**Background**

We supply drive components to a large maker of dispensing and labelling machines, which reopens our prices every year. Its next machine needs a hybrid stepper motor with a hollow shaft, because a rod or hose has to run through the motor along its axis. This is a middle-priced component, and cost weighs heavily in every choice.

**Goals**

- Steps of 1.8 degrees, without feedback.
- 1.6 N m holding torque with both phases on.
- Running up to 1,000 rpm on a 48 V supply.
- A clear passage for a 10 mm rod from end to end.
- 67 N sideways on the shaft end, and 111 N along the shaft, pulling out of the motor.
- A tug on the cable must not reach its electrical joints.

**Constraints**

- Volume: 20,000 a year.
- Mounting: NEMA 23 face. Four M4 cap screws on a 47.14 mm square are put in from the motor's side. The machine has a 38.2 mm centring recess, 2 mm deep.
- Driven hub: bored 15.05 mm and bonded over the shaft end. Two opposite lugs, 3.4 mm wide, reach 4.5 mm into the end of the shaft. The shaft end stands 6 to 8 mm proud of the mounting face.
- Room: a 58 mm square, and 90 mm behind the mounting face. On one side only, the cable outlet may reach 40 mm from the axis. The cable leaves alongside the body, toward the mounting face.
- Mass: 1.2 kg at most.
- Supply: the machine's existing two-phase bipolar driver, 24 to 48 V, set to 4 A a phase. The motor should take about 18 W at standstill with both phases on.
- Surroundings: indoors, -20 to 50 °C, IP40.

## Design

## What the brief fixes

A hybrid motor moves one rotor tooth pitch in four full steps, so 1.8° needs 360 / (4 × 1.8) = 50 rotor teeth. The hub fixes a 15 mm shaft end and the rod asks for more than 10 mm inside it. I take a 12 mm bore, which leaves a 1.5 mm wall.

The side load acts 4.7 mm in front of the mounting face. With bearing centres 5.5 and 68.5 mm behind it, the front bearing carries 67 × 73.2 / 63 = 78 N and the rear one 11 N.

## Getting the torque from a rotor with a hole in it

The hole takes room from the magnets, so the layout starts there.

| Choice | Taken | Alternative | Why it loses |
|---|---|---|---|
| Outer wall | The stator stack itself | 2 mm sleeve inside the 58 mm square | Leaves 29 - 2 - 25 = 2 mm of back iron; half of a 5 mm pole neck needs 2.5 |
| Rotor | Two magnets, four 11 mm cores | One magnet, two 22 mm cores | Tooth tips of 50 × 0.89 × 22 = 980 mm² would share one magnet face of 564 mm²; an 11 mm core has 490 mm² |
| Length | 53 mm stack | 12 mm more, filling the 90 mm | About 14 g of iron per mm adds 170 g and passes 1.2 kg |
| Shaft | Brass | Magnetic steel | 113 mm² of steel at 1.5 T leads 0.17 mWb past a magnet that gives about 0.6 |
| Bearings | 6902, 15 × 28 × 7 | 6002, 15 × 32 × 9 | Hub wall inside the 35 mm stator bore drops from 3.5 to 1.5 mm |

The rotor is 34.84 mm across with 44 mm of toothed iron. For 1.6 N m the mean shear in the gap must reach 1.6 / (2π × 0.01742² × 0.044) = 19 kPa. I expect this type of motor to give that, but only a torque test settles it.

The stator has eight poles with six teeth each. Poles 45° apart are 45 / 7.2 = 6.25 rotor pitches apart, and that quarter pitch makes the step. Pole teeth stand at 6.9°, so the six do not all line up at once, which should soften the detent.

The magnets face opposite ways, so like poles meet in the middle and the two inner cores touch. Each core's key lies a quarter pitch off a tooth. Turning a core over therefore sets it half a pitch from its partner, and one die makes all four cores.

## Winding for 4 A

Each pole has 23 turns of 0.7 mm wire, and four coils in series make a phase. That is 12.84 m of wire: 0.01724 × 12.84 / 0.3848 = 0.575 ohm, or 9.2 W at 4 A and 18.4 W for both phases when cold.

At 1,000 rpm the current alternates at 833 Hz. With an estimated 1.8 mH, the inductance alone asks 2π × 833 × 0.0018 × 4 = 38 V. A 24 V supply cannot drive full current there, and even at 48 V the torque will have fallen.

## Keeping 0.08 mm of air all round

The gap is 0.08 mm a side. Each cap centres in the honed stator bore with a 34.98 mm spigot, turned in the same chucking as its bearing pocket. The worst rim shift adds up as follows:

- spigot in bore: 0.014 mm
- pocket to spigot: 0.015 mm
- outer ring in pocket: 0.015 mm
- bearing runout: 0.0125 mm
- form of the stator bore: 0.0025 mm
- rim to journals: 0.005 mm

The total is 0.064 mm. Finishing the cores separately would add at least half of their 0.05 mm play on the shaft, giving 0.089 mm, and they could rub. So the cores slide on, are keyed and bonded with epoxy, and all four rims are ground in one pass with the rotor turning on its journals. The sheets keep 0.15 mm a side for this.

A 35.14 mm rotor blank cannot come out of the 35 mm stator bore, so it needs strip of its own.

## Load paths

- **Torque:** the keys alone could carry it. 1.6 N m at 8 mm is 200 N on flanks of 0.59 × 44 mm, or 8 MPa. At the drive slot, two lugs press with 1.6 / (2 × 0.00675) = 119 N each on 1.5 × 4.5 mm, or 18 MPa.
- **Outward pull:** it goes from the shaft's 19 mm collar through the front bearing to the front cap's shoulder. With 40 N of preload the bearing carries 151 N.
- **Inward push:** only the wave washer resists it, up to 40 N. Beyond that the rotor moves back by up to 1.1 mm. It has 1.5 mm to the rear spigot, so it does not strike.

## Pieces and how they are made

At 20,000 a year, dies and moulds pay for the shaped pieces.

| Piece | Material | Process | What that asks of the shape |
|---|---|---|---|
| Front and rear cap | Aluminium A380 | Die cast, turned, drilled, painted | 1 to 2° draft; 0.6 mm stock on faces, 0.3 on rounds |
| Stator and rotor sheets | Electrical steel M400-50A, 0.5 mm | Stamped | Half-sheared pegs; each stack's last sheet has through holes, so no peg stands proud |
| Slot insulators | PA6-GF30 | Injection moulded | 0.9 mm liners with 0.5° draft |
| Hollow shaft | Brass C360 | Turned, reamed, milled | Journals and seat in one chucking |
| Rotor spacer | Aluminium 6061-T6 | Turned | Plain ring, 4 mm long |
| Connection board | FR4, 1.2 mm | Etched, routed | A tab for the cable |
| Cable cover | PA6-GF30 | Injection moulded | 1.4 mm walls, 1.5° draft |
| Grommet | TPU | Moulded on the cable | Two lips and a neck |

Bought parts are the enamelled wire, neodymium rings (32 × 17.5 × 2 mm), bearings, wave washer, shim, screws and cable. The bearings have C3 clearance because brass grows more than their rings when hot.

## Cable outlet

The board joins sixteen coil ends into two phases. Its tab stands out through a notch in the rear cap, where the four cable cores are soldered. The cover's mouth faces the mounting face and traps the grommet, whose inner lip passes a pull to the cover. Two M3 screws hold the cover.

## Assembly and service

1. Stack the stator, hone it, push in the insulators, wind the poles and solder the board.
2. Bond and grind the rotor, press on the bearings and magnetise it.
3. Put shim and washer in the rear cap, then the stator. The 28 mm bearings pass the 35 mm bore, so the rotor goes in finished.
4. Fit the front cap and four M3 × 70 tie screws. Their heads lie 0.4 mm below the mounting face.
5. Solder the cable and close the cover.

Removing the cover opens the cable joints. The rotor is not meant for service.

## Check against the brief

| Target | Verdict |
|---|---|
| 1.8° step | Met by the tooth count; accuracy to be tested |
| 1.6 N m holding | To be tested |
| 1,000 rpm on 48 V | To be tested, with reduced torque |
| 10 mm rod | Met, 12 mm bore |
| 67 N sideways | Met for the bearings, 78 N against a static rating of about 2 kN; the rotor's gap under this load is to be tested, see below |
| 111 N outward | Met, through collar and front shoulder; 151 N with preload, against about 500 N axially, a quarter of the bearing's static rating |
| Cable tug | To be tested |
| NEMA 23 face, M4 screws | Met; pilot 38.1 × 1.6 mm, corners relieved for the heads |
| Hub | Met; slot 3.5 × 5 mm, shaft end 7.2 mm proud and 15.01 mm across for the 15.05 mm bore |
| 58 mm square, 90 mm long | Met; 57 mm, and 77.8 mm to the shaft's rear end |
| Outlet within 40 mm, cable forward | Met at the outlet, 36.2 mm; the free cable is drawn looping higher and must be laid along the body |
| 1.2 kg | Met, 1.05 kg estimated |
| About 18 W | Met cold; missed hot, about 24 W with the copper at 100 °C. Before release, either you confirm that 18 W is meant cold, or the coils get 0.8 mm wire in larger slots and the torque is worked out again with less iron |
| -20 to 50 °C | To be tested at 4 A |
| IP40 | To be tested; the gap round the shaft is 0.5 mm and there is no shaft seal |
| 20,000 a year | Suits the processes chosen |
| Cost | Not costed; pieces, tooling and assembly must be priced before release |

Weak spots, of which I accept all but the first, which stays open:

- A side load that overcomes the preload brings the worst rim shift to an estimated 0.076 of 0.08 mm. Every ground rotor must be gauged for 0.01 mm runout. Shaft bending and magnetic side pull have still to be worked out on top; if the sum then reaches 0.08 mm, the spigot and pocket fits must be tightened.
- The rotor has no lead-in to the stator and must be guided in.
- Inward thrust is limited to 40 N.
- Without current, only the small detent torque holds the shaft.
- Some edges of the front cap are left unbroken and need deburring. The model still has these edges unbroken, and it still has the 0.7 mm wire in the present slots.

design.py (build123d, millimetres) builds the pieces and their assembly, and ends with product, the parts list, where each made piece names the folder of its shop programs. Its other words: bodies: what moves as one, the first standing still; joins: how the copies of a body hold; joints: a tree, each at 0 in the pose drawn; flexible: thin and springy; springs: their two ends; cables: drawn only; order: each copy with the way it comes from, and how far; show: about six seconds of the product at work; stands: false if it is held, hung or bolted down; mounted: what a wall, door or bench holds; in_place: wound, tied or threaded where it sits; yearly: how many are made in a year; spec: the ratings, loads, sizes and flows of such a product; drives: what moves each axis; tools: tool points with their payload; tolerances: datums, sizes and fits that matter, by piece.

FILE: design.py
"""Two-phase hybrid stepper motor, 57 frame, 76 long, 1.8 degrees a step, with a brass hollow shaft.

Round pieces are built about z, which is the shaft's axis and points to the rear; their +y is the cable's side.
"""
import math

from build123d import *


# Body, from the flange face to the rear
FRAME = 56.4
FRONT_LEN = 11
SHEET_T = 0.5
STATOR_SHEETS = 106
STACK_LEN = STATOR_SHEETS * SHEET_T
REAR_LEN = 12
REAR_AT = FRONT_LEN + STACK_LEN
RELIEF_AT = 19.4  # walls of the corner reliefs, from the centre lines
RELIEF_R = 4.2
RELIEF_EDGE_R = 2

# Mounting face, NEMA 23; the corner reliefs take the heads of M4 cap screws
FLANGE = 57
FLANGE_T = 5
FLANGE_CORNER_R = 1.5
FLANGE_ROOT_R = 0.5
MOUNT_PITCH = 47.14
MOUNT_D = 5.1
PILOT_D = 38.1
PILOT_H = 1.6
AXIS_H = FLANGE / 2

# Tie screws, one in each side, a quarter turn apart
TIE_AT = (15.8, 25)
TIE_LEN = 70
TIE_THREAD = 18
TIE_NOTCH_W = 6.4
TIE_NOTCH_DEPTH = 2.8
TIE_NOTCH_BLEND = 1.2
M3 = 3
M3_PITCH = 0.5
M3_CLEAR = 3.4

# Die-cast caps
FRONT_DRAFT = 1.5
REAR_DRAFT = 1
REAR_EDGE_R = 0.5
CORE_DRAFT = 2
FACE_STOCK = 0.6  # left on the castings for turning
ROUND_STOCK = 0.3
ROOM_APOTHEM = 25.7  # eight-sided room for the coil ends
ROOM_CORNER_R = 2
ROOM_FILLET = 1
FRONT_FLOOR = 3
REAR_FLOOR = 2.5
SPIGOT_H = 1.5  # centres the cap in the stator bore
SPIGOT_PLAY = 0.02
SPIGOT_RELIEF = 0.2  # the hub's shoulder stays clear of the teeth
POCKET_PLAY = 0.01  # the outer rings slide in the caps
RING_RELIEF_D = 24.5  # only the outer ring is carried
RING_RELIEF = 0.5
SHAFT_HOLE_D = 16
LEAD_IN = 0.3
LEAD_NOTCH_W = 11.6
PAD_AT = 24.6  # the wall is thicker under the cover screws
PAD_FROM = 1.6

# Stator lamination
BORE_D = 35
POLES = 8
POLE_TEETH = 6
POLE_TOOTH_PITCH = 6.9  # degrees
POLE_GAP = (1.22, 0.6, 0.9)  # between two teeth: width at the tip, width at the root, depth
TOOTH_ROOT_R = 0.25
NECK_W = 5
SHOE_BACK = 19.25  # from the axis, along the middle of a slot
YOKE_AT = 25  # from the axis, along a pole
SLOT_R = 0.6
SLOT_MOUTH = 2.3  # for the winding needle
TIE_HOLE_D = 3.3
STATOR_LOCK_R = 27  # interlock pegs
LOCK_D = 1.5
LOCK_H = 0.25
LOCK_FIT = 0.02  # by which a peg springs back
POLE_STEP = 360 / POLES

# Rotor
AIR_GAP = 0.08
ROTOR_D = BORE_D - 2 * AIR_GAP
RIM_STOCK = 0.15  # a side; the sheets keep it until they are bonded on the shaft, and the rotor is then ground as one
RIM_RUNOUT = 0.01  # of all four cores, to the shaft's two journals
ROTOR_TEETH = 50
ROTOR_GAP = (1.3, 0.6, 1.1)  # as POLE_GAP
ROTOR_LOCK_R = 12.5
CORE_SHEETS = 22
CORE_LEN = CORE_SHEETS * SHEET_T
MAGNET_D = 32
MAGNET_BORE = 17.5  # passes over the seat
MAGNET_T = 2
MODULE_LEN = 2 * CORE_LEN + MAGNET_T
ROTOR_FRONT_GAP = 0.5  # to the front spigot; behind, 1.5 is left, more than the wave washer can give
ROTOR_AT = FRONT_LEN + SPIGOT_H + ROTOR_FRONT_GAP
ROTOR_END = ROTOR_AT + 2 * MODULE_LEN
ROTOR_TURN = -23.4

# Ball bearings 6902, and what preloads them
BEARING_D = 28
BEARING_W = 7
INNER_RING_D = 19.2
FRONT_BEARING_AT = 2
SPACER_LEN = 4
REAR_BEARING_AT = ROTOR_END + SPACER_LEN
WAVE_OD = 27.6
WAVE_ID = 23
WAVE_T = 0.3
WAVE_HIGH = 1.4  # 3.4 when free; it presses with 40 N
SHIM_OD = 27.7
SHIM_ID = 22
SHIM_T = 0.5  # picked from 0.3 to 1 to suit the stack, so that the washer has its height within 0.4
WAVE_AT = REAR_BEARING_AT + BEARING_W
REAR_POCKET = WAVE_AT + WAVE_HIGH + SHIM_T - REAR_AT

# Hollow shaft
SHAFT_D = 15
SHAFT_LEN = 85
SHAFT_BORE = 12  # plain
STUB = 7.2
DRIVE_SLOT_W = 3.5
DRIVE_SLOT_DEPTH = 5
JOURNAL_FIT = 0.01  # tight in the bearings
COLLAR_D = 19
SEAT_D = 17
SEAT_PLAY = 0.05  # the seat is plain; the cores slide on, and epoxy fills the play
SPACER_BORE = SEAT_D
KEY_W = 3
KEY_PLAY = 0.08
KEYWAY_AT = 7.6  # its floor, from the axis
KEY_AT = 7.75
COLLAR_FROM = STUB + FRONT_BEARING_AT + BEARING_W
SEAT_FROM = STUB + ROTOR_AT
SEAT_TO = STUB + REAR_BEARING_AT - 1

# Slot insulators
LINER_T = 0.9
LINER_PLAY = 0.1
LINER_LEN = 26.2
LINER_DRAFT = 0.5
LINER_R = 0.4
SHUT_OFF = 3  # lean of the edges along which the mould's halves meet
PLATE_T = 1
RIM_APOTHEM = 25.2
RIM_H = 6.4
GUARD_R = 18.2  # it leans with the cap's hub, 0.3 clear of it
GUARD_AT = 19.35
GUARD_W = 9
RIM_GAP = (5.2, 13.8)  # from the middle of the cable's side
SADDLE_H = 1.4
SADDLE_R = 0.8
POST_D = 1.2
POST_H = 1.8
POST_AT = (18.65, -3.8)  # along and across its pole
POST_POLES = (0, 135, 180, 315)

# Coils: 23 turns a pole, four in series make a phase of 0.58 ohm
WIRE_D = 0.7
WIRE_PITCH = 0.74  # over the enamel
LAYERS = 6
ROWS = 5
FIRST_ROW = 20.5  # from the axis
FIRST_LAYER = 4.1  # from the pole's middle
FIRST_END_TURN = 1.8  # from the stack's face
WIRE_BEND_R = 1.2
COIL_LEAD_H = 8.4
COIL_START = (19.7, FIRST_LAYER)
COIL_FINISH = (FIRST_ROW, -FIRST_LAYER - (LAYERS - 1) * WIRE_PITCH)

# Connection board
BOARD_T = 1.2
BOARD_APOTHEM = 23.9
BOARD_BORE = 37
TAB_W = 10.4
TAB_TOP = 33.3
TAB_CHAMFER = 2.7
POST_NOTCH_W = 1.6
COIL_HOLE_D = 1
CORE_HOLE_D = 1.2
CORE_PADS = {"A+": (-1.25, 31.6), "A-": (1.25, 31.6), "B+": (-3.6, 29.4), "B-": (3.6, 29.4)}
BOARD_AT = REAR_AT + RIM_H

# Cable cover, grommet and cable
COVER_AT = 59.7
COVER_LEN = 16
COVER_W = 26.4
COVER_H = 8
COVER_CHAMFER = 4.7
COVER_CORNER_R = 0.8
COVER_EDGE_R = 0.4
COVER_DRAFT = 1.5
COVER_WALL = 1.4
LEDGE_H = 4
HOOD_FOOT_W = 20.6
HOOD_FOOT_LEN = 12.2
HOOD_TAIL_W = 14.8
HOOD_TOP_W = 13.2
HOOD_TOP_LEN = 11.5
COVER_SCREW_AT = 9  # from the cover's mouth
COVER_SCREW_PITCH = 19
COVER_SCREW_SEAT = 2.3
COVER_SCREW_LEN = 6
COUNTERBORE_D = 5.9
COVER_BOSS_D = 8
GROMMET_W = 11
GROMMET_H = 7.2
GROMMET_LIP = 1.6
GROMMET_CORNER_R = 1.5
GROMMET_NECK = 1.6
GROMMET_NECK_W = 8.6
GROMMET_CROWN_R = 3.4
GROMMET_SQUEEZE = 0.2  # from each side and from above, in the cover's mouth
CABLE_D = 6
CABLE_CORE_D = 1.4
TOP_FACE = AXIS_H + FRAME / 2
CABLE_Z = TOP_FACE + GROMMET_H / 2

ON_Z = (Align.CENTER, Align.CENTER, Align.MIN)


def slope(degrees):
    return math.tan(math.radians(degrees))


def turned(point, degrees):
    """A point of the x-y plane, turned about the axis."""
    c, s = math.cos(math.radians(degrees)), math.sin(math.radians(degrees))
    return (point[0] * c - point[1] * s, point[0] * s + point[1] * c)


def pattern(point, count, start=0):
    return [turned(point, start + k * 360 / count) for k in range(count)]


TIE_POINTS = pattern(TIE_AT, 4)
MOUNT_POINTS = pattern((MOUNT_PITCH / 2, MOUNT_PITCH / 2), 4)
STATOR_LOCKS = pattern((STATOR_LOCK_R, 0), 4, 45)
ROTOR_LOCKS = pattern((ROTOR_LOCK_R, 0), 4, 45)
POLE_GAP_ANGLES = [pole * POLE_STEP + (k - (POLE_TEETH - 2) / 2) * POLE_TOOTH_PITCH for pole in range(POLES) for k in range(POLE_TEETH - 1)]
# The key lies a quarter pitch off a tooth: a core that is turned over stands half a pitch from its partner.
ROTOR_GAP_ANGLES = [90 + (k - 0.25) * 360 / ROTOR_TEETH for k in range(ROTOR_TEETH)]


# ---------------------------------------------------------------- outlines, as corners (x, y) or (x, y, radius)

def outline(corners):
    """The sketch inside a list of corners, each rounded by its radius."""
    with BuildSketch() as sketch:
        with BuildLine():
            Polyline(*[corner[:2] for corner in corners], close=True)
        make_face()
        for x, y, radius in (corner for corner in corners if len(corner) == 3):
            fillet(sketch.vertices().sort_by_distance((x, y, 0))[0], radius)
    return sketch.sketch


def turned_corners(corners, degrees):
    return [(*turned(corner, degrees), *corner[2:]) for corner in corners]


def both_sides(corners):
    """The corners on the +x side, and their mirror images."""
    return [*corners, *[(-x, *rest) for x, *rest in reversed(corners)]]


def relief_corners(half, grow=0):
    return [(half, RELIEF_AT + grow, RELIEF_EDGE_R), (RELIEF_AT + grow, RELIEF_AT + grow, RELIEF_R), (RELIEF_AT + grow, half, RELIEF_EDGE_R)]


def frame_corners(grow=0):
    """The square of stack and caps, relieved at its corners for the mounting screws."""
    return [corner for k in range(4) for corner in turned_corners(relief_corners(FRAME / 2 + grow, grow), 90 * k)]


def box_corners(x0, x1, y0, y1, *radius):
    return [(x0, y0, *radius), (x1, y0, *radius), (x1, y1, *radius), (x0, y1, *radius)]


def octagon_corners(apothem, radius):
    return [(*point, radius) for point in pattern((apothem, apothem * slope(POLE_STEP / 2)), POLES)]


def slot_corners(inset, radius, mouth_from=None):
    """A winding slot that lies along +x, between two poles; with mouth_from its mouth is open down to there."""
    half = math.radians(POLE_STEP / 2)
    shoe, neck, yoke = SHOE_BACK + inset, NECK_W / 2 + inset, YOKE_AT - inset
    side = [(*turned((yoke, -neck), POLE_STEP / 2), radius), (shoe, (shoe * math.sin(half) - neck) / math.cos(half), radius)]
    if mouth_from:
        side += [(shoe, SLOT_MOUTH / 2, TOOTH_ROOT_R), (mouth_from, SLOT_MOUTH / 2)]
    return [(yoke / math.cos(half), 0, radius), *side, *[(x, -y, *r) for x, y, *r in reversed(side)]]


def gap_corners(tip_r, gap, way):
    """The gap between two teeth whose tips lie at tip_r on +x; way is 1 in a bore and -1 on a rim."""
    wide, narrow, depth = gap
    tip = math.sqrt(tip_r**2 - wide**2 / 4)
    lead = 0.15  # the flanks run on past the tips
    side = [(tip_r + way * depth, narrow / 2, TOOTH_ROOT_R), (tip - way * lead, wide / 2 + lead * (wide - narrow) / (2 * depth)), (tip - way * 0.6, wide / 2)]
    return [*side, *[(x, -y, *r) for x, y, *r in reversed(side)]][::way]


def tube(outside, bore, length):
    with BuildPart() as ring:
        with BuildSketch():
            Circle(outside / 2)
            Circle(bore / 2, mode=Mode.SUBTRACT)
        extrude(amount=length)
    return ring.part


def drafted(corners, start, end, angle):
    """An outline extruded from z = start to z = end, narrowing on the way by the draft angle, then rounded at its corners."""
    with BuildPart() as prism:
        extrude(Pos(Z=start) * outline([corner[:2] for corner in corners]), amount=abs(end - start), dir=(0, 0, end - start))
        draft(prism.faces().sort_by(Axis.Z)[1:-1], Plane((0, 0, start), z_dir=(0, 0, end - start)), angle)
        for x, y, radius in (corner for corner in corners if len(corner) == 3):
            upright = prism.edges().filter_by(lambda edge: abs(edge.tangent_at().Z) > 0.9)
            fillet(upright.sort_by_distance((x, y, start))[0], radius)
    return prism.part


def revolved(profile):
    """The solid that a profile of (radius, z) sweeps about the axis."""
    with BuildPart() as body:
        with BuildSketch(Plane.XZ):
            with BuildLine():
                Polyline(*profile, close=True)
            make_face()
        revolve(axis=Axis.Z)
    return body.part


# ---------------------------------------------------------------- caps

def coil_room(face, way, depth, pads=False):
    """The cored room round a cap's bearing hub. It opens at z = face and runs depth along way."""
    hub_r = BORE_D / 2 + ROUND_STOCK + SPIGOT_H * slope(CORE_DRAFT)
    mouth, floor = face - way * FACE_STOCK, face + way * depth
    with BuildPart() as room:
        add(drafted(octagon_corners(ROOM_APOTHEM, ROOM_CORNER_R), mouth, floor, CORE_DRAFT))
        if pads:
            with BuildSketch(Plane.YZ):
                rise = depth - PAD_FROM
                Polygon((PAD_AT, PAD_FROM), (FRAME, PAD_FROM), (FRAME, depth), (PAD_AT - rise * slope(CORE_DRAFT), depth), align=None)
            extrude(amount=FRAME, both=True, mode=Mode.SUBTRACT)
        add(revolved([(0, mouth), (hub_r, mouth), (hub_r + (depth + FACE_STOCK) * slope(CORE_DRAFT), floor), (0, floor)]), mode=Mode.SUBTRACT)
        fillet(room.edges().filter_by_position(Axis.Z, floor - 0.01, floor + 0.01), ROOM_FILLET)
    return room.part


def cast_hub(face, way):
    """The end of the bearing hub, which stands beyond the cap's face."""
    top_r, top = BORE_D / 2 + ROUND_STOCK - FACE_STOCK * slope(CORE_DRAFT), face - way * (SPIGOT_H + FACE_STOCK)
    foot_r, foot = top_r + SPIGOT_H * slope(CORE_DRAFT), face - way * FACE_STOCK
    return revolved([(0, top), (top_r, top), (foot_r, foot), (0, foot)])


def cored_pocket(face, way, shoulder, outside):
    """The bearing pocket and the shaft's hole as they are cored, from the hub's end to the outside."""
    top, stop, relief = face - way * (SPIGOT_H + FACE_STOCK), shoulder - way * ROUND_STOCK, shoulder + way * RING_RELIEF
    pocket_r, hole_r, draft = BEARING_D / 2 - ROUND_STOCK, SHAFT_HOLE_D / 2 - ROUND_STOCK, slope(CORE_DRAFT)
    return revolved([(0, top), (pocket_r, top), (pocket_r - abs(stop - top) * draft, stop), (RING_RELIEF_D / 2, stop), (RING_RELIEF_D / 2 - RING_RELIEF, relief),
                     (hole_r, relief), (hole_r - abs(outside - relief) * draft, outside), (0, outside)])


def turned_register(face, way, shoulder):
    """What one chucking takes from a cap: stack face, spigot, bearing pocket and the shaft's hole."""
    spigot_r, pocket_r, end = (BORE_D - SPIGOT_PLAY) / 2, (BEARING_D + POCKET_PLAY) / 2, face - way * SPIGOT_H
    clear_r, beyond, through, step = (BORE_D / 2 + ROOM_APOTHEM) / 2, face - way * 5, face + way * 15, face + way * SPIGOT_RELIEF
    return revolved([(0, beyond), (FRAME, beyond), (FRAME, face), (clear_r, face), (clear_r, step), (spigot_r, step), (spigot_r, end + way * LEAD_IN), (spigot_r - LEAD_IN, end),
                     (pocket_r + LEAD_IN, end), (pocket_r, end + way * LEAD_IN), (pocket_r, shoulder), (SHAFT_HOLE_D / 2, shoulder), (SHAFT_HOLE_D / 2, through), (0, through)])


def corner_relief():
    """One corner relief of the front cap, down to the back of the flange."""
    half, far, start = FRAME / 2 + 0.01, FRAME / 2 + 5, RELIEF_AT - RELIEF_EDGE_R - 1.5
    grow = -FACE_STOCK * slope(FRONT_DRAFT)
    shape = [(half + grow, start), (far, start), (far, far), (start, far), (start, half + grow), *relief_corners(half + grow, grow)[::-1]]
    with BuildPart() as relief:
        add(drafted(shape, FRONT_LEN + FACE_STOCK, FLANGE_T, FRONT_DRAFT))
        fillet(relief.edges().group_by(Axis.Z)[0], FLANGE_ROOT_R)
    return relief.part


def tie_notches():
    """The four notches in the flange's edge in which the tie screws' heads are sunk."""
    (x, y), half, flare = TIE_AT, TIE_NOTCH_W / 2, FRAME / 2 - 0.1
    side = [(half, y - half, half - 0.2), (half, flare, TIE_NOTCH_BLEND), (half + 2, flare + 2)]
    notch = drafted([(x + across, *rest) for across, *rest in both_sides(side)], TIE_NOTCH_DEPTH, -FACE_STOCK, -CORE_DRAFT)
    with BuildPart() as notches:
        with PolarLocations(0, 4):
            add(notch)
    return notches.part


def front_casting():
    """The front cap as it leaves the die; the flange face will be z = 0."""
    half, relief = FRAME / 2 + (FRONT_LEN + FACE_STOCK) * slope(FRONT_DRAFT), corner_relief()
    pilot_r, pilot_top = PILOT_D / 2 + ROUND_STOCK, -PILOT_H - FACE_STOCK
    with BuildPart() as cap:
        add(drafted(box_corners(-half, half, -half, half, FLANGE_CORNER_R), -FACE_STOCK, FRONT_LEN + FACE_STOCK, FRONT_DRAFT))
        with PolarLocations(0, 4):
            add(relief, mode=Mode.SUBTRACT)
        add(tie_notches(), mode=Mode.SUBTRACT)
        add(revolved([(0, pilot_top), (pilot_r, pilot_top), (pilot_r + PILOT_H * slope(5), -FACE_STOCK), (0, -FACE_STOCK)]))
        add(coil_room(FRONT_LEN, -1, FRONT_LEN - FRONT_FLOOR), mode=Mode.SUBTRACT)
        add(cast_hub(FRONT_LEN, -1))
        add(cored_pocket(FRONT_LEN, -1, FRONT_BEARING_AT, pilot_top), mode=Mode.SUBTRACT)
    return cap.part


def make_front_cap():
    with BuildPart() as cap:
        add(front_casting())
        # Flange face and pilot, NEMA 23
        add(revolved([(0, -5), (FRAME, -5), (FRAME, 0), (PILOT_D / 2, 0), (PILOT_D / 2, LEAD_IN - PILOT_H), (PILOT_D / 2 - LEAD_IN, -PILOT_H), (0, -PILOT_H)]), mode=Mode.SUBTRACT)
        add(turned_register(FRONT_LEN, -1, FRONT_BEARING_AT), mode=Mode.SUBTRACT)
        with Locations(*MOUNT_POINTS):
            Hole(MOUNT_D / 2)
        with Locations(*TIE_POINTS):
            Hole(M3_CLEAR / 2)
    return cap.part


def lead_notch():
    """The notch in the rear cap's wall through which the board's tab stands."""
    with BuildPart() as notch:
        add(drafted(box_corners(-LEAD_NOTCH_W / 2, LEAD_NOTCH_W / 2, PAD_AT - 3, FRAME / 2 + 2), REAR_LEN - REAR_FLOOR, -FACE_STOCK, -CORE_DRAFT))
        fillet(notch.edges().group_by(Axis.Z)[-1].filter_by(Axis.Y), ROOM_FILLET)
    return notch.part


def rear_casting():
    """The rear cap as it leaves the die; the face that meets the stack will be z = 0."""
    with BuildPart() as cap:
        add(drafted(frame_corners(FACE_STOCK * slope(REAR_DRAFT)), -FACE_STOCK, REAR_LEN, REAR_DRAFT))
        fillet(cap.edges().group_by(Axis.Z)[-1], REAR_EDGE_R)
        add(coil_room(0, 1, REAR_LEN - REAR_FLOOR, pads=True), mode=Mode.SUBTRACT)
        add(lead_notch(), mode=Mode.SUBTRACT)
        add(cast_hub(0, 1))
        add(cored_pocket(0, 1, REAR_POCKET, REAR_LEN), mode=Mode.SUBTRACT)
    return cap.part


COVER_SCREW_Z = COVER_AT + COVER_SCREW_AT - REAR_AT


def make_rear_cap():
    with BuildPart() as cap:
        add(rear_casting())
        add(turned_register(0, 1, REAR_POCKET), mode=Mode.SUBTRACT)
        with Locations(*TIE_POINTS):
            Hole(M3 / 2)
        with Locations(Plane((0, FRAME / 2, COVER_SCREW_Z), x_dir=(1, 0, 0), z_dir=(0, 1, 0))):
            with GridLocations(COVER_SCREW_PITCH, 0, 2, 1):
                Hole(M3 / 2, depth=6)
    return cap.part


# ---------------------------------------------------------------- laminations

def interlocked(sketch, locks, end):
    """A sheet with half-sheared pegs, each of which grips in the pit of the next; the end sheet has holes for them."""
    with BuildPart() as sheet:
        extrude(sketch, amount=SHEET_T, dir=(0, 0, 1))
        with Locations(*locks):
            Cylinder(LOCK_D / 2, SHEET_T if end else LOCK_H, align=ON_Z, mode=Mode.SUBTRACT)
            if not end:
                with Locations((0, 0, SHEET_T)):
                    Cylinder((LOCK_D + LOCK_FIT) / 2, LOCK_H, align=ON_Z)
    return sheet.part


STATOR_SLOT = slot_corners(0, SLOT_R, BORE_D / 2 - 1)
STATOR_GAP = gap_corners(BORE_D / 2, POLE_GAP, 1)
ROTOR_TOOTH_GAP = gap_corners(ROTOR_D / 2, ROTOR_GAP, -1)


def stator_sketch():
    with BuildSketch() as sheet:
        add(outline(frame_corners()))
        Circle(BORE_D / 2, mode=Mode.SUBTRACT)
        with PolarLocations(0, POLES, POLE_STEP / 2):
            add(outline(STATOR_SLOT), mode=Mode.SUBTRACT)
        with Locations(*[Rot(Z=angle) for angle in POLE_GAP_ANGLES]):
            add(outline(STATOR_GAP), mode=Mode.SUBTRACT)
        with Locations(*pattern(TIE_AT, 4), *pattern(TIE_AT[::-1], 4)):  # eight holes, so that the stack fits either way up
            Circle(TIE_HOLE_D / 2, mode=Mode.SUBTRACT)
    return sheet.sketch


def rotor_sketch():
    with BuildSketch() as sheet:
        Circle(ROTOR_D / 2)
        with Locations(*[Rot(Z=angle) for angle in ROTOR_GAP_ANGLES]):
            add(outline(ROTOR_TOOTH_GAP), mode=Mode.SUBTRACT)
        Circle(SEAT_D / 2, mode=Mode.SUBTRACT)
        with Locations((0, KEY_AT)):
            Rectangle(KEY_W - KEY_PLAY, 2, align=(Align.CENTER, Align.MIN))
    return sheet.sketch


def make_stator_lamination():
    return interlocked(stator_sketch(), STATOR_LOCKS, end=False)


def make_stator_end_lamination():
    return interlocked(stator_sketch(), STATOR_LOCKS, end=True)


def make_rotor_lamination():
    return interlocked(rotor_sketch(), ROTOR_LOCKS, end=False)


def make_rotor_end_lamination():
    return interlocked(rotor_sketch(), ROTOR_LOCKS, end=True)


# ---------------------------------------------------------------- insulators, coils and board

def in_each_slot(solid):
    with BuildPart() as eight:
        with PolarLocations(0, POLES, POLE_STEP / 2):
            add(solid)
    return eight.part


def insulator_windows():
    """The room for the wire in each slot, with the mouth through which the needle passes."""
    inset, mouth = LINER_PLAY + LINER_T - SADDLE_H * slope(LINER_DRAFT), SLOT_MOUTH / 2 + LINER_LEN * slope(SHUT_OFF)
    with BuildPart() as window:
        add(drafted(slot_corners(inset, LINER_R), SADDLE_H, -LINER_LEN, LINER_DRAFT))
        add(drafted(box_corners(GUARD_R - 1.5, SHOE_BACK + 3, -mouth, mouth), SADDLE_H, -LINER_LEN, SHUT_OFF))
    return in_each_slot(window.part)


def insulator():
    """A plate on the stack's face (z = 0), with a liner in each slot, and a rim and eight guards that hold the end turns."""
    neck, lean = NECK_W / 2 + LINER_PLAY + LINER_T, slope(LINER_DRAFT)
    with BuildPart() as pole:
        add(drafted(box_corners(GUARD_R - 2, GUARD_AT, -GUARD_W / 2, GUARD_W / 2), 0, RIM_H, LINER_DRAFT))
        saddle = [(-neck, 0), (neck, 0), (neck - SADDLE_H * lean, SADDLE_H, SADDLE_R), (SADDLE_H * lean - neck, SADDLE_H, SADDLE_R)]
        extrude(Plane.YZ.offset(GUARD_AT - 0.5) * outline(saddle), amount=YOKE_AT - GUARD_AT, dir=(1, 0, 0))
    with BuildPart() as body:
        add(drafted(octagon_corners(RIM_APOTHEM, LINER_R + LINER_T), 0, RIM_H, LINER_DRAFT))
        add(drafted(octagon_corners(YOKE_AT - LINER_PLAY - LINER_T + RIM_H * lean, LINER_R), RIM_H, PLATE_T, LINER_DRAFT), mode=Mode.SUBTRACT)
        with PolarLocations(0, POLES):
            add(pole.part)
        Cone(GUARD_R, GUARD_R + RIM_H * slope(CORE_DRAFT), RIM_H, align=ON_Z, mode=Mode.SUBTRACT)
        add(in_each_slot(drafted(slot_corners(LINER_PLAY, SLOT_R + 0.1), 0, -LINER_LEN, LINER_DRAFT)))
        add(insulator_windows(), mode=Mode.SUBTRACT)
    return body.part


def make_front_insulator():
    return insulator()


def make_rear_insulator():
    with BuildPart() as body:
        add(insulator())
        # The rim is low where the rear cap's wall is thickened for the cover screws.
        for side in (1, -1):
            gap = box_corners(*sorted(side * x for x in RIM_GAP), GUARD_AT + 1, FRAME / 2)
            add(drafted(gap, RIM_H, PLATE_T, LINER_DRAFT), mode=Mode.SUBTRACT)
        with Locations(*[(*turned(POST_AT, angle), RIM_H) for angle in POST_POLES]):
            Cone(POST_D / 2, POST_D / 2 - 0.1, POST_H, align=ON_Z)
    return body.part


def coil_corners():
    """The wire's corners (point, radius) round a pole on +x; z = 0 is the stack's rear face.

    It moves on by a row at the front of each turn, and climbs to the next layer at the rear.
    """
    def corner(row, layer, side, rear):
        out = layer * WIRE_PITCH
        z = FIRST_END_TURN + out if rear else -STACK_LEN - FIRST_END_TURN - out
        return Vector(FIRST_ROW + row * WIRE_PITCH, side * (FIRST_LAYER + out), z), WIRE_BEND_R + out

    corners = [(Vector(*COIL_START, COIL_LEAD_H), 0), (Vector(*COIL_START, 2.6), WIRE_BEND_R), (Vector(FIRST_ROW + WIRE_PITCH, FIRST_LAYER, -0.2), WIRE_BEND_R)]
    for layer in range(LAYERS):
        rows = list(range(1 if layer == 0 else 0, ROWS))[:: -1 if layer % 2 else 1]
        for row, onward in zip(rows, rows[1:]):
            if len(corners) > 3:
                corners.append(corner(row, layer, 1, rear=True))
            corners += [corner(row, layer, 1, rear=False), corner(onward, layer, -1, rear=False), corner(onward, layer, -1, rear=True)]
    return [*corners[:-1], (Vector(*COIL_FINISH, COIL_LEAD_H), 0)]


def make_coil():
    corners = coil_corners()
    with BuildPart() as coil:
        with BuildLine() as wire:
            here = corners[0][0]
            for (before, _), (point, radius), (after, _) in zip(corners, corners[1:], corners[2:]):
                arrive, leave = (point - before).normalized(), (after - point).normalized()
                setback = radius * slope(arrive.get_angle(leave) / 2)
                Line(here, point - arrive * setback)
                here = point + leave * setback
                TangentArc(point - arrive * setback, here, tangent=arrive)
            Line(here, corners[-1][0])
        with BuildSketch(Plane(corners[0][0], z_dir=(0, 0, -1))):
            Circle(WIRE_D / 2)
        sweep(path=wire.wire())
    return coil.part


def board_sketch():
    ring = octagon_corners(BOARD_APOTHEM, 2)
    side = [(TAB_W / 2, BOARD_APOTHEM, 0.5), (TAB_W / 2, TAB_TOP - TAB_CHAMFER), (TAB_W / 2 - TAB_CHAMFER, TAB_TOP)]
    post_r, post_angle = math.hypot(*POST_AT), math.degrees(math.atan2(POST_AT[1], POST_AT[0]))
    with BuildSketch() as board:
        add(outline([*ring[:2], *both_sides(side), *ring[2:]]))
        Circle(BOARD_BORE / 2, mode=Mode.SUBTRACT)
        for angle in POST_POLES:
            with PolarLocations(post_r - 1, 1, angle + post_angle):
                SlotCenterToCenter(2, POST_NOTCH_W, mode=Mode.SUBTRACT)
    return board.sketch


def make_connection_board():
    with BuildPart() as board:
        extrude(board_sketch(), amount=BOARD_T)
        with Locations(*pattern(COIL_START, POLES), *pattern(COIL_FINISH, POLES)):
            Hole(COIL_HOLE_D / 2)
        with Locations(*CORE_PADS.values()):
            Hole(CORE_HOLE_D / 2)
    return board.part


# ---------------------------------------------------------------- shaft and what it carries

def make_hollow_shaft():
    """z = 0 is the slotted end."""
    journal, collar, seat, bore = (SHAFT_D + JOURNAL_FIT) / 2, COLLAR_D / 2, (SEAT_D - SEAT_PLAY) / 2, SHAFT_BORE / 2
    with BuildPart() as shaft:
        add(revolved([(bore + LEAD_IN, 0), (journal - LEAD_IN, 0), (journal, LEAD_IN), (journal, COLLAR_FROM), (collar - LEAD_IN, COLLAR_FROM), (collar, COLLAR_FROM + LEAD_IN),
                      (collar, SEAT_FROM), (seat, SEAT_FROM), (seat, SEAT_TO - 1), (seat - LEAD_IN, SEAT_TO), (journal, SEAT_TO), (journal, SHAFT_LEN - LEAD_IN),
                      (journal - LEAD_IN, SHAFT_LEN), (bore + LEAD_IN, SHAFT_LEN), (bore, SHAFT_LEN - LEAD_IN), (bore, LEAD_IN)]))
        Box(COLLAR_D, DRIVE_SLOT_W, DRIVE_SLOT_DEPTH, align=ON_Z, mode=Mode.SUBTRACT)
        with BuildSketch(Plane((0, KEYWAY_AT, (SEAT_FROM + SEAT_TO) / 2), x_dir=(0, 0, 1), z_dir=(0, 1, 0))):
            SlotCenterToCenter(SEAT_TO - SEAT_FROM, KEY_W)
        extrude(amount=COLLAR_D, mode=Mode.SUBTRACT)
    return shaft.part


def make_rotor_spacer():
    with BuildPart() as spacer:
        add(tube(COLLAR_D, SPACER_BORE, SPACER_LEN))
        chamfer(spacer.edges().filter_by(GeomType.CIRCLE).group_by(SortBy.RADIUS)[0], LEAD_IN)
    return spacer.part


def make_ring_magnet():
    with BuildPart() as magnet:
        add(tube(MAGNET_D, MAGNET_BORE, MAGNET_T))
        chamfer(magnet.edges().filter_by(GeomType.CIRCLE), LEAD_IN)
    return magnet.part


def make_bearing_inner_ring():
    with BuildPart() as ring:
        add(tube(INNER_RING_D, SHAFT_D, BEARING_W))
        chamfer(ring.edges().filter_by(GeomType.CIRCLE).group_by(SortBy.RADIUS)[0], LEAD_IN)
    return ring.part


def make_bearing_outer_ring():
    """With its shields, which lie 0.3 below the faces."""
    with BuildPart() as ring:
        add(tube(BEARING_D, INNER_RING_D + 0.1, BEARING_W))
        chamfer(ring.edges().filter_by(GeomType.CIRCLE).group_by(SortBy.RADIUS)[-1], LEAD_IN)
        with Locations((0, 0, 0), (0, 0, BEARING_W)):
            Cylinder(BEARING_D / 2 - 2, 0.6, mode=Mode.SUBTRACT)
    return ring.part


def make_wave_washer():
    def crest_line(radius):
        wave = (WAVE_HIGH - WAVE_T) / 2
        return Edge.make_spline([(*turned((radius, 0), angle), wave + wave * math.cos(math.radians(3 * angle))) for angle in range(0, 360, 10)], periodic=True)

    with BuildPart() as washer:
        extrude(Face.make_surface_from_curves(crest_line(WAVE_ID / 2), crest_line(WAVE_OD / 2)), amount=WAVE_T, dir=(0, 0, 1))
    return washer.part


def make_shim_ring():
    return tube(SHIM_OD, SHIM_ID, SHIM_T)


# ---------------------------------------------------------------- cable cover and grommet

def cover_body(wall):
    """The cover's outside, or with a wall the room in it. x runs from the mouth to the rear; z = 0 lies on the stack."""
    below = 1 if wall else 0.5
    grow = below * slope(COVER_DRAFT) - wall
    front, back, half, cut = -grow, COVER_LEN + grow, COVER_W / 2 + grow, COVER_CHAMFER - wall * 0.6
    tail = COVER_LEN - LEDGE_H * slope(COVER_DRAFT)
    plan = [(front, -half, COVER_CORNER_R), (back - cut, -half), (back, cut - half), (back, half - cut), (back - cut, half), (front, half, COVER_CORNER_R)]
    with BuildPart() as body:
        add(drafted(plan, -below, COVER_H - wall, COVER_DRAFT))
        with BuildPart(mode=Mode.PRIVATE) as base:
            add(body.part)
            split(bisect_by=Plane.XY.offset(LEDGE_H - wall), keep=Keep.BOTTOM)
        # The hood: two flanks, a facet behind each, and the rear slope
        for side in (1, -1):
            crest, foot, heel = (HOOD_TOP_LEN, side * HOOD_TOP_W / 2, COVER_H), (HOOD_FOOT_LEN, side * HOOD_FOOT_W / 2, LEDGE_H), (tail, side * HOOD_TAIL_W / 2, LEDGE_H)
            split(bisect_by=facet(crest, foot, (0, *foot[1:])).offset(-wall), keep=Keep.BOTTOM)
            split(bisect_by=facet(crest, foot, heel).offset(-wall), keep=Keep.BOTTOM)
        split(bisect_by=facet(crest, heel, (tail, 0, LEDGE_H)).offset(-wall), keep=Keep.BOTTOM)
        add(base.part)
    return body.part


def facet(a, b, c):
    """The plane through three points, facing up."""
    normal = (Vector(b) - Vector(a)).cross(Vector(c) - Vector(a))
    return Plane(a, z_dir=normal if normal.Z > 0 else -normal)


def cover_seat():
    """What the cover lies on: the flat stack, and the rear cap with its draft."""
    seam, end = REAR_AT - COVER_AT, COVER_LEN + 15
    with BuildPart() as seat:
        with BuildSketch(Plane.XZ):
            Polygon((-15, -15), (end, -15), (end, (seam - end) * slope(REAR_DRAFT)), (seam, 0), (-15, 0), align=None)
        extrude(amount=COVER_W, both=True)
    return seat.part


def arch(width, height, radius, foot=0, lean=COVER_DRAFT):
    """A section of the grommet; its sides lean in."""
    top = width / 2 - (height - foot) * slope(lean)
    return outline([(-width / 2, foot), (width / 2, foot), (top, height, radius), (-top, height, radius)])


COVER_SCREWS = [(COVER_SCREW_AT, side * COVER_SCREW_PITCH / 2) for side in (-1, 1)]


def cover_hollow():
    """All that is cored from the cover's underside: the room between the screw bosses, the screws' holes and the mouth."""
    half = COVER_BOSS_D / 2
    boss = drafted(both_sides([(half, COVER_SCREW_PITCH / 2 - half, half - 0.2), (half, COVER_W)]), -1, COVER_H, -COVER_DRAFT)
    with BuildPart() as hollow:
        add(cover_body(COVER_WALL))
        fillet([edge for edge in hollow.edges() if edge.bounding_box().max.Z > LEDGE_H], COVER_EDGE_R)
        with Locations((COVER_SCREW_AT, 0)), PolarLocations(0, 2):
            add(boss, mode=Mode.SUBTRACT)
        with Locations(*[(x, y, -1) for x, y in COVER_SCREWS]):
            Cone(M3_CLEAR / 2 + 0.1, M3_CLEAR / 2, COVER_SCREW_SEAT + 1, align=ON_Z)
        # The mouth squeezes the grommet's neck; its inner lip lies behind the wall.
        extrude(Plane.YZ.offset(-1) * arch(GROMMET_NECK_W - 2 * GROMMET_SQUEEZE + 2 * slope(SHUT_OFF), GROMMET_H - GROMMET_SQUEEZE, GROMMET_CROWN_R, -1, SHUT_OFF), amount=1 + GROMMET_NECK, dir=(1, 0, 0))
        extrude(Plane.YZ.offset(GROMMET_NECK) * arch(GROMMET_W + 0.2, GROMMET_H, GROMMET_CROWN_R, -1), amount=GROMMET_LIP + 0.2, dir=(1, 0, 0))
    return hollow.part


def make_cable_cover():
    with BuildPart() as cover:
        add(cover_body(0))
        ledge = cover.edges().filter_by_position(Axis.Z, LEDGE_H - 0.01, LEDGE_H + 0.01).filter_by(lambda edge: abs(edge.center().Y) > COVER_W / 2 - 0.5)
        fillet(ledge.filter_by(Axis.X), COVER_EDGE_R)
        add(cover_hollow(), mode=Mode.SUBTRACT)
        with Locations(*[(x, y, COVER_SCREW_SEAT) for x, y in COVER_SCREWS]):
            Cone(COUNTERBORE_D / 2, COUNTERBORE_D / 2 + 0.1, COVER_H - COVER_SCREW_SEAT, align=ON_Z, mode=Mode.SUBTRACT)
        add(cover_seat(), mode=Mode.SUBTRACT)
    return cover.part


def make_grommet():
    """Placed as the cover is: two lips and a neck, moulded on the cable's jacket. The inner lip passes a pull to the cover."""
    with BuildPart() as grommet:
        extrude(Plane.YZ.offset(-GROMMET_LIP) * arch(GROMMET_W, GROMMET_H, GROMMET_CORNER_R), amount=GROMMET_LIP)
        fillet(grommet.faces().sort_by(Axis.X)[0].edges().filter_by_position(Axis.Z, 0.1, GROMMET_H), 0.4)
        extrude(Plane.YZ * arch(GROMMET_NECK_W, GROMMET_H, GROMMET_CROWN_R, lean=SHUT_OFF), amount=GROMMET_NECK)
        extrude(Plane.YZ.offset(GROMMET_NECK) * arch(GROMMET_W, GROMMET_H, GROMMET_CROWN_R), amount=GROMMET_LIP)
        with Locations(Plane.YZ), Locations((0, GROMMET_H / 2)):
            Hole(CABLE_D / 2)
    return grommet.part


# ---------------------------------------------------------------- screws

def make_tie_screw():
    """A long motor screw with the pan head and cross recess of ISO 7045."""
    with BuildPart() as screw:
        Cylinder(2.8, 2.4, align=ON_Z)
        fillet(screw.edges().group_by(Axis.Z)[-1], 1.3)
        Cylinder(M3 / 2, TIE_LEN, align=(Align.CENTER, Align.CENTER, Align.MAX))
        chamfer(screw.edges().group_by(Axis.Z)[0], 0.35)
        with Locations((0, 0, 2.4)):
            Box(2.8, 0.7, 2.8, mode=Mode.SUBTRACT)
            Box(0.7, 2.8, 2.8, mode=Mode.SUBTRACT)
    return screw.part


def make_cover_screw():
    """ISO 4762, socket cap."""
    with BuildPart() as screw:
        Cylinder(2.75, 3, align=ON_Z)
        Cylinder(M3 / 2, COVER_SCREW_LEN, align=(Align.CENTER, Align.CENTER, Align.MAX))
        chamfer(screw.edges().group_by(Axis.Z)[0] + screw.edges().group_by(Axis.Z)[-1], 0.3)
        with BuildSketch(Plane.XY.offset(3)):
            RegularPolygon(1.25, 6, major_radius=False)
        extrude(amount=-1.6, mode=Mode.SUBTRACT)
    return screw.part


# ---------------------------------------------------------------- assembly

def station(x, turn=0, over=False):
    """A place on the shaft's axis, x behind the flange face; over turns the piece to face the front."""
    return Location(Plane((x, 0, AXIS_H), x_dir=(0, 1, 0), z_dir=(1, 0, 0))) * Rot(Z=turn) * Rot(Y=180 * over)


# Each core: where its first sheet lies, and whether it is turned over. North, south, south, north.
CORES = [(ROTOR_AT + CORE_LEN, True), (ROTOR_AT + CORE_LEN + MAGNET_T, False), (ROTOR_AT + MODULE_LEN, False), (ROTOR_END, True)]
MAGNETS_AT = [ROTOR_AT + CORE_LEN, ROTOR_AT + MODULE_LEN + CORE_LEN]
BEARINGS_AT = [FRONT_BEARING_AT, REAR_BEARING_AT]


def core_sheet(core, sheet):
    x, over = core
    return station(x, ROTOR_TURN, over) * Pos(Z=sheet * SHEET_T)

if __name__ == "__main__":
    stator_sheet, rotor_sheet, rotor_end_sheet, coil = make_stator_lamination(), make_rotor_lamination(), make_rotor_end_lamination(), make_coil()
    magnet, inner_ring, outer_ring = make_ring_magnet(), make_bearing_inner_ring(), make_bearing_outer_ring()
    tie_screw, cover_screw = make_tie_screw(), make_cover_screw()
    assembly = Compound(children=[
        station(0) * make_front_cap(),  # Front cap-1
        station(REAR_AT) * make_rear_cap(),  # Rear cap-1
        *[station(FRONT_LEN + k * SHEET_T) * stator_sheet for k in range(STATOR_SHEETS - 1)],  # Stator lamination
        station(REAR_AT - SHEET_T) * make_stator_end_lamination(),  # Stator end lamination-1
        station(FRONT_LEN, over=True) * make_front_insulator(),  # Front insulator-1
        station(REAR_AT) * make_rear_insulator(),  # Rear insulator-1
        *[station(REAR_AT, k * POLE_STEP) * coil for k in range(POLES)],  # Coil
        station(BOARD_AT) * make_connection_board(),  # Connection board-1
        station(-STUB, ROTOR_TURN) * make_hollow_shaft(),  # Hollow shaft-1
        *[core_sheet(core, k) * rotor_sheet for core in CORES for k in range(CORE_SHEETS - 1)],  # Rotor lamination
        *[core_sheet(core, CORE_SHEETS - 1) * rotor_end_sheet for core in CORES],  # Rotor end lamination
        *[station(x) * magnet for x in MAGNETS_AT],  # Ring magnet
        station(ROTOR_END) * make_rotor_spacer(),  # Rotor spacer-1
        *[station(x) * inner_ring for x in BEARINGS_AT],  # Bearing inner ring
        *[station(x) * outer_ring for x in BEARINGS_AT],  # Bearing outer ring
        station(WAVE_AT) * make_wave_washer(),  # Wave washer-1
        station(WAVE_AT + WAVE_HIGH) * make_shim_ring(),  # Shim ring-1
        *[station(TIE_NOTCH_DEPTH) * Pos(*point) * Rot(X=180) * tie_screw for point in TIE_POINTS],  # Tie screw
        Pos(COVER_AT, 0, TOP_FACE) * make_cable_cover(),  # Cable cover-1
        Pos(COVER_AT, 0, TOP_FACE) * make_grommet(),  # Grommet-1
        *[Pos(COVER_AT + x, y, TOP_FACE + COVER_SCREW_SEAT) * cover_screw for x, y in COVER_SCREWS],  # Cover screw, thread lock
    ])


def copies(piece, count, first=1):
    return [f"{piece}-{k}" for k in range(first, first + count)]


STATOR_STACK = [*copies("Stator lamination", STATOR_SHEETS - 1), "Stator end lamination-1"]
CORE_STACKS = [[*copies("Rotor lamination", CORE_SHEETS - 1, 1 + k * (CORE_SHEETS - 1)), f"Rotor end lamination-{k + 1}"] for k in range(len(CORES))]
COILS = copies("Coil", POLES)
FRONT, REAR, UP = [-1, 0, 0], [1, 0, 0], [0, 0, 1]
DRIVE_POINT = [DRIVE_SLOT_DEPTH / 2 - STUB, 0, AXIS_H]
HOLDING_TORQUE, RADIAL_LOAD, THRUST_LOAD = 1.6, 67, 111  # N m, N, N; a thrust of over 40 N to the rear closes the wave washer
JACKET_END = COVER_AT + GROMMET_NECK + GROMMET_LIP + 0.5


def stacked(sheets, way):
    return [{"put": sheets[:1]}, *[{"put": [sheet], "from": way, "travel": 2} for sheet in sheets[1:]]]


def cable_core(pad, colour):
    """One core, from the end of the jacket to its hole in the board's tab."""
    y, z = CORE_PADS[pad]
    start = [JACKET_END, math.copysign(0.9, y), CABLE_Z + (0.9 if pad[0] == "A" else -0.9)]
    return {"d": CABLE_CORE_D, "finish": f"{colour} plastic", "through": [["stator", start, REAR], ["stator", [BOARD_AT, y, AXIS_H + z], REAR]]}


product = {
    "name": "Two-phase hybrid stepper motor, 57 frame, hollow shaft",
    "yearly": 20000,
    "pieces": {
        "Front cap": {"folder": "front_cap", "material": "aluminium A380", "finish": "#262522 paint"},
        "Rear cap": {"folder": "rear_cap", "material": "aluminium A380", "finish": "#262522 paint",
                     "threads": [*[{"male": False, "d": M3, "pitch": M3_PITCH, "from": [x, y, 0], "to": [x, y, REAR_LEN]} for x, y in TIE_POINTS],
                                 *[{"male": False, "d": M3, "pitch": M3_PITCH, "from": [x, FRAME / 2, COVER_SCREW_Z], "to": [x, PAD_AT, COVER_SCREW_Z]} for x in (-COVER_SCREW_PITCH / 2, COVER_SCREW_PITCH / 2)]]},
        # Only the outside of the stack is black; its faces, slots and bore are not painted
        "Stator lamination": {"folder": "stator_lamination", "material": "electrical steel M400-50A", "finish": "#2b2a27 paint"},
        "Stator end lamination": {"folder": "stator_end_lamination", "material": "electrical steel M400-50A", "finish": "#2b2a27 paint"},
        "Front insulator": {"folder": "front_insulator", "material": "PA6-GF30", "finish": "white plastic"},
        "Rear insulator": {"folder": "rear_insulator", "material": "PA6-GF30", "finish": "white plastic"},
        "Connection board": {"folder": "connection_board", "material": "FR4", "finish": "green plastic"},
        "Hollow shaft": {"folder": "hollow_shaft", "material": "brass C360", "finish": "brass"},
        "Rotor lamination": {"folder": "rotor_lamination", "material": "electrical steel M400-50A", "finish": "steel"},
        "Rotor end lamination": {"folder": "rotor_end_lamination", "material": "electrical steel M400-50A", "finish": "steel"},
        "Rotor spacer": {"folder": "rotor_spacer", "material": "aluminium 6061-T6", "finish": "aluminium"},
        "Cable cover": {"folder": "cable_cover", "material": "PA6-GF30", "finish": "#38383b plastic"},
        "Grommet": {"folder": "grommet", "material": "TPU", "finish": "#3c3c40 plastic"},
        "Coil": {"bought": "enamelled copper wire 0.7, grade 1, 155 C, 3.2 m", "material": "copper", "finish": "copper", "grams": 11.1, "flexible": True},
        # Ground to size and bought unmagnetised; the finished rotor is magnetised north, south, south, north.
        "Ring magnet": {"bought": f"ring magnet {MAGNET_D} x {MAGNET_BORE} x {MAGNET_T}, magnetised along, neodymium N35SH, 150 C", "material": "neodymium magnet", "finish": "nickel", "grams": 8.4},
        # They are 6902 ZZ C3: the brass shaft grows more than the rings when hot. Named by their size alone
        "Bearing inner ring": {"bought": "BEARING 6902"},
        "Bearing outer ring": {"bought": "BEARING 6902"},
        "Wave washer": {"bought": "wave spring washer for bearing 6001, 27.6 x 23 x 0.3, 40 N", "material": "spring steel", "finish": "bright steel", "grams": 0.43, "flexible": True},
        "Shim ring": {"bought": "housing shim ring 22 x 27.7 x 0.5, steel", "material": "steel strip, cold rolled", "finish": "steel", "grams": 0.87},
        "Tie screw": {"bought": f"pan head screw M3 x {TIE_LEN}, cross recess, 8.8, with thread lock", "material": "steel", "finish": "zinc steel", "grams": 4.2,
                      "threads": [{"male": True, "d": M3, "pitch": M3_PITCH, "from": [0, 0, TIE_THREAD - TIE_LEN], "to": [0, 0, -TIE_LEN]}]},
        "Cover screw, thread lock": {"bought": f"ISO4762 M3x{COVER_SCREW_LEN}", "finish": "blackened steel"},
    },
    "bodies": {
        "stator": ["Front cap-1"],
        "rotor": ["Hollow shaft-1", *[sheet for core in CORE_STACKS for sheet in core], *copies("Ring magnet", 2), "Rotor spacer-1", *copies("Bearing inner ring", 2)],
    },
    "joins": [
        # The sheets interlock in the die: each peg is sheared at its pit's size and grips by springing back. The pegs hold a stack only
        # until it is built in; then the tie screws clamp the stator's sheets face to face with 5 kN, and they bear as one block
        *[[a, b, "press"] for stack in (STATOR_STACK, *CORE_STACKS) for a, b in zip(stack, stack[1:])],
        # Each core slides on as one, and its key carries the torque. Cores, magnets and spacer are bonded bare, with one-part epoxy for 150 C.
        *[[sheet, "Hollow shaft-1", "glue"] for core in CORE_STACKS for sheet in core],
        ["Ring magnet-1", CORE_STACKS[0][0], "glue"], ["Ring magnet-1", CORE_STACKS[1][0], "glue"],
        ["Ring magnet-2", CORE_STACKS[2][-1], "glue"], ["Ring magnet-2", CORE_STACKS[3][-1], "glue"],
        ["Rotor spacer-1", "Hollow shaft-1", "glue"],
        *[[ring, "Hollow shaft-1", "press"] for ring in copies("Bearing inner ring", 2)],
        *[[coil, "Connection board-1", "solder"] for coil in COILS],
    ],
    "joints": [{"name": "shaft", "type": "hinge", "on": "stator", "moves": "rotor", "at": [0, 0, AXIS_H], "axis": REAR}],
    # Peak is the holding torque with both phases at 4 A. Rated holds at low speed only: the torque falls toward 1,000 rpm, which needs 48 V.
    "drives": [{"joint": "shaft", "by": [STATOR_STACK[STATOR_SHEETS // 2], CORE_STACKS[2][0]], "rated": 1.1, "peak": HOLDING_TORQUE, "speed": 6000}],
    # The washer presses on the rear bearing's outer ring, which slides in its pocket, and reaches the rotor through the balls
    "springs": [{"copy": "Wave washer-1", "from": ["stator", [WAVE_AT + WAVE_HIGH, 0, AXIS_H]], "to": ["rotor", [WAVE_AT, 0, AXIS_H]]}],
    "tools": [{"on": "Hollow shaft-1", "at": DRIVE_POINT, "payload_kg": round(RADIAL_LOAD / 9.81, 1)}],
    # Supply: an outside bipolar chopper driver on 24 to 48 V DC gives each phase 4 A (2.3 V, 9 W); the machine's stop circuit cuts that driver.
    # Phase A: black core, coils 5, 7, 1, 3 in series with alternating polarity, green core. Phase B: red core, coils 4, 6, 8, 2, blue core.
    # One 300 V, 105 C cable of 4 x 0.5 mm2 carries both; its cores are soldered into the board's tab, which is open once the cover is off.
    # It runs on to the driver's terminals
    # There is no brake, encoder or sensor.
    "cables": [
        {"d": CABLE_D, "finish": "#47474b rubber", "through": [
            ["stator", [JACKET_END, 0, CABLE_Z], FRONT], ["stator", [COVER_AT - GROMMET_LIP, 0, CABLE_Z], FRONT], ["stator", [43, 0.5, 68], [-0.62, 0.12, 0.77]],
            ["stator", [40, 14, 76.5], [0.22, 0.97, 0]], ["stator", [46, 31, 73], [0.33, 0.9, -0.25]], ["stator", [61, 72, 60], [0.33, 0.89, -0.32]],
            ["stator", [68, 92, 50.5], [0.3, 0.82, -0.48]], ["stator", [80, 116, 22], [0.3, 0.25, -0.9]], ["stator", [86, 116, 3], [0.3, -0.15, -0.95]]]},
        cable_core("A+", "black"), cable_core("A-", "green"), cable_core("B+", "red"), cable_core("B-", "blue"),
    ],
    "order": [
        {"group": "wound stator", "steps": [
            *stacked(STATOR_STACK, REAR),
            {"put": ["Front insulator-1"], "from": FRONT, "travel": 30},
            {"put": ["Rear insulator-1"], "from": REAR, "travel": 30},
            {"put": COILS, "in_place": "wound"},
            {"put": ["Connection board-1"], "from": REAR, "travel": 6}]},
        *[{"group": f"core {k + 1}", "steps": stacked(sheets, FRONT if over else REAR)} for k, (sheets, (_, over)) in enumerate(zip(CORE_STACKS, CORES))],
        # The cores go on with their rims as stamped, and cure clamped to the collar, with all keys against one flank of the keyway.
        {"group": "bonded rotor", "steps": [
            {"put": ["Hollow shaft-1"]},
            *[{"put": [part], "from": REAR, "travel": 70} for part in ("@core 1", "Ring magnet-1", "@core 2", "@core 3", "Ring magnet-2", "@core 4", "Rotor spacer-1")]]},
        # The cured rotor turns on its two journals while all four cores are ground to size in one pass. It is washed and oiled before the bearings go on.
        {"group": "rotor", "steps": [
            {"put": ["@bonded rotor"]},
            {"put": ["Bearing inner ring-1", "Bearing outer ring-1"], "from": FRONT, "travel": 20},
            {"put": ["Bearing inner ring-2", "Bearing outer ring-2"], "from": REAR, "travel": 20}]},
        {"put": ["Rear cap-1"]},
        {"put": ["Shim ring-1"], "from": FRONT, "travel": 15},
        {"put": ["Wave washer-1"], "from": FRONT, "travel": 15},
        {"put": ["@wound stator"], "from": FRONT, "travel": 15},
        {"put": ["@rotor"], "from": FRONT, "travel": 80},
        {"put": ["Front cap-1"], "from": FRONT, "travel": 25},
        {"put": copies("Tie screw", 4), "from": FRONT, "travel": 75},
        # The grommet comes on its cable, whose cores are soldered in now.
        {"put": ["Grommet-1"], "from": UP, "travel": 10},
        {"put": ["Cable cover-1"], "from": UP, "travel": 12},
        {"put": copies("Cover screw, thread lock", 2), "from": UP, "travel": 15},
    ],
    "show": [
        {"move": {"shaft": 90}, "seconds": 0.7}, {"move": {"shaft": 180}, "seconds": 0.7}, {"move": {"shaft": 270}, "seconds": 0.7}, {"move": {"shaft": 360}, "seconds": 0.7},
        {"move": {"shaft": 1080}, "seconds": 1.7, "steady": True}, {"move": {"shaft": 720}, "seconds": 1.5},
    ],
    # Spigot and bearing pocket of a cap are turned in one chucking: together they set the air gap.
    "tolerances": {
        "Front cap": {"datums": [[0, FRAME / 2 - 1, FRONT_LEN], [(BORE_D - SPIGOT_PLAY) / 2, 0, FRONT_LEN + SPIGOT_H / 2]], "features": [
            {"at": [(BORE_D - SPIGOT_PLAY) / 2, 0, FRONT_LEN + SPIGOT_H / 2], "size": "js6"},
            {"at": [(BEARING_D + POCKET_PLAY) / 2, 0, FRONT_BEARING_AT + BEARING_W / 2], "size": "JS7", "position": 0.03, "ra": 1.6},
            {"at": [PILOT_D / 2, 0, -PILOT_H / 2], "size": [-0.05, 0.05], "position": 0.05}]},
        "Rear cap": {"datums": [[0, 1 - FRAME / 2, 0], [(BORE_D - SPIGOT_PLAY) / 2, 0, -SPIGOT_H / 2]], "features": [
            {"at": [(BORE_D - SPIGOT_PLAY) / 2, 0, -SPIGOT_H / 2], "size": "js6"},
            {"at": [(BEARING_D + POCKET_PLAY) / 2, 0, REAR_POCKET / 2], "size": "JS7", "position": 0.03, "ra": 1.6}]},
        "Hollow shaft": {"features": [
            *[{"at": [0, (SHAFT_D + JOURNAL_FIT) / 2, STUB + x + BEARING_W / 2], "size": "js6", "ra": 0.8} for x in BEARINGS_AT],
            {"at": [0, (SEAT_PLAY - SEAT_D) / 2, (SEAT_FROM + SEAT_TO) / 2], "size": "h8", "position": 0.03}]},
        # The rim is gauged on the ground rotor, lying on its journals: every core for size, and for RIM_RUNOUT.
        **{sheet: {"features": [{"at": [*turned((ROTOR_D / 2, 0), sum(ROTOR_GAP_ANGLES[:2]) / 2), SHEET_T / 2], "size": "h6", "ra": 0.8}]}
           for sheet in ("Rotor lamination", "Rotor end lamination")},
    },
    # It is screwed to its machine by the flange.
    "stands": False,
    "mounted": ["Front cap-1"],
    "spec": {"grams": 1050, "size": [SHAFT_LEN, FLANGE, None], "mates": [["Front cap-1", "NEMA 23"]], "volts": 48, "watts": 18, "ip": 40, "celsius": [-20, 50], "rpm": 1000,
             "loads": [{"joint": "shaft", "newton_metres": HOLDING_TORQUE}, {"on": "Hollow shaft-1", "newtons": RADIAL_LOAD, "way": [0, 0, -1], "at": DRIVE_POINT},
                       {"on": "Hollow shaft-1", "newtons": THRUST_LOAD, "way": FRONT, "at": DRIVE_POINT}]},
}
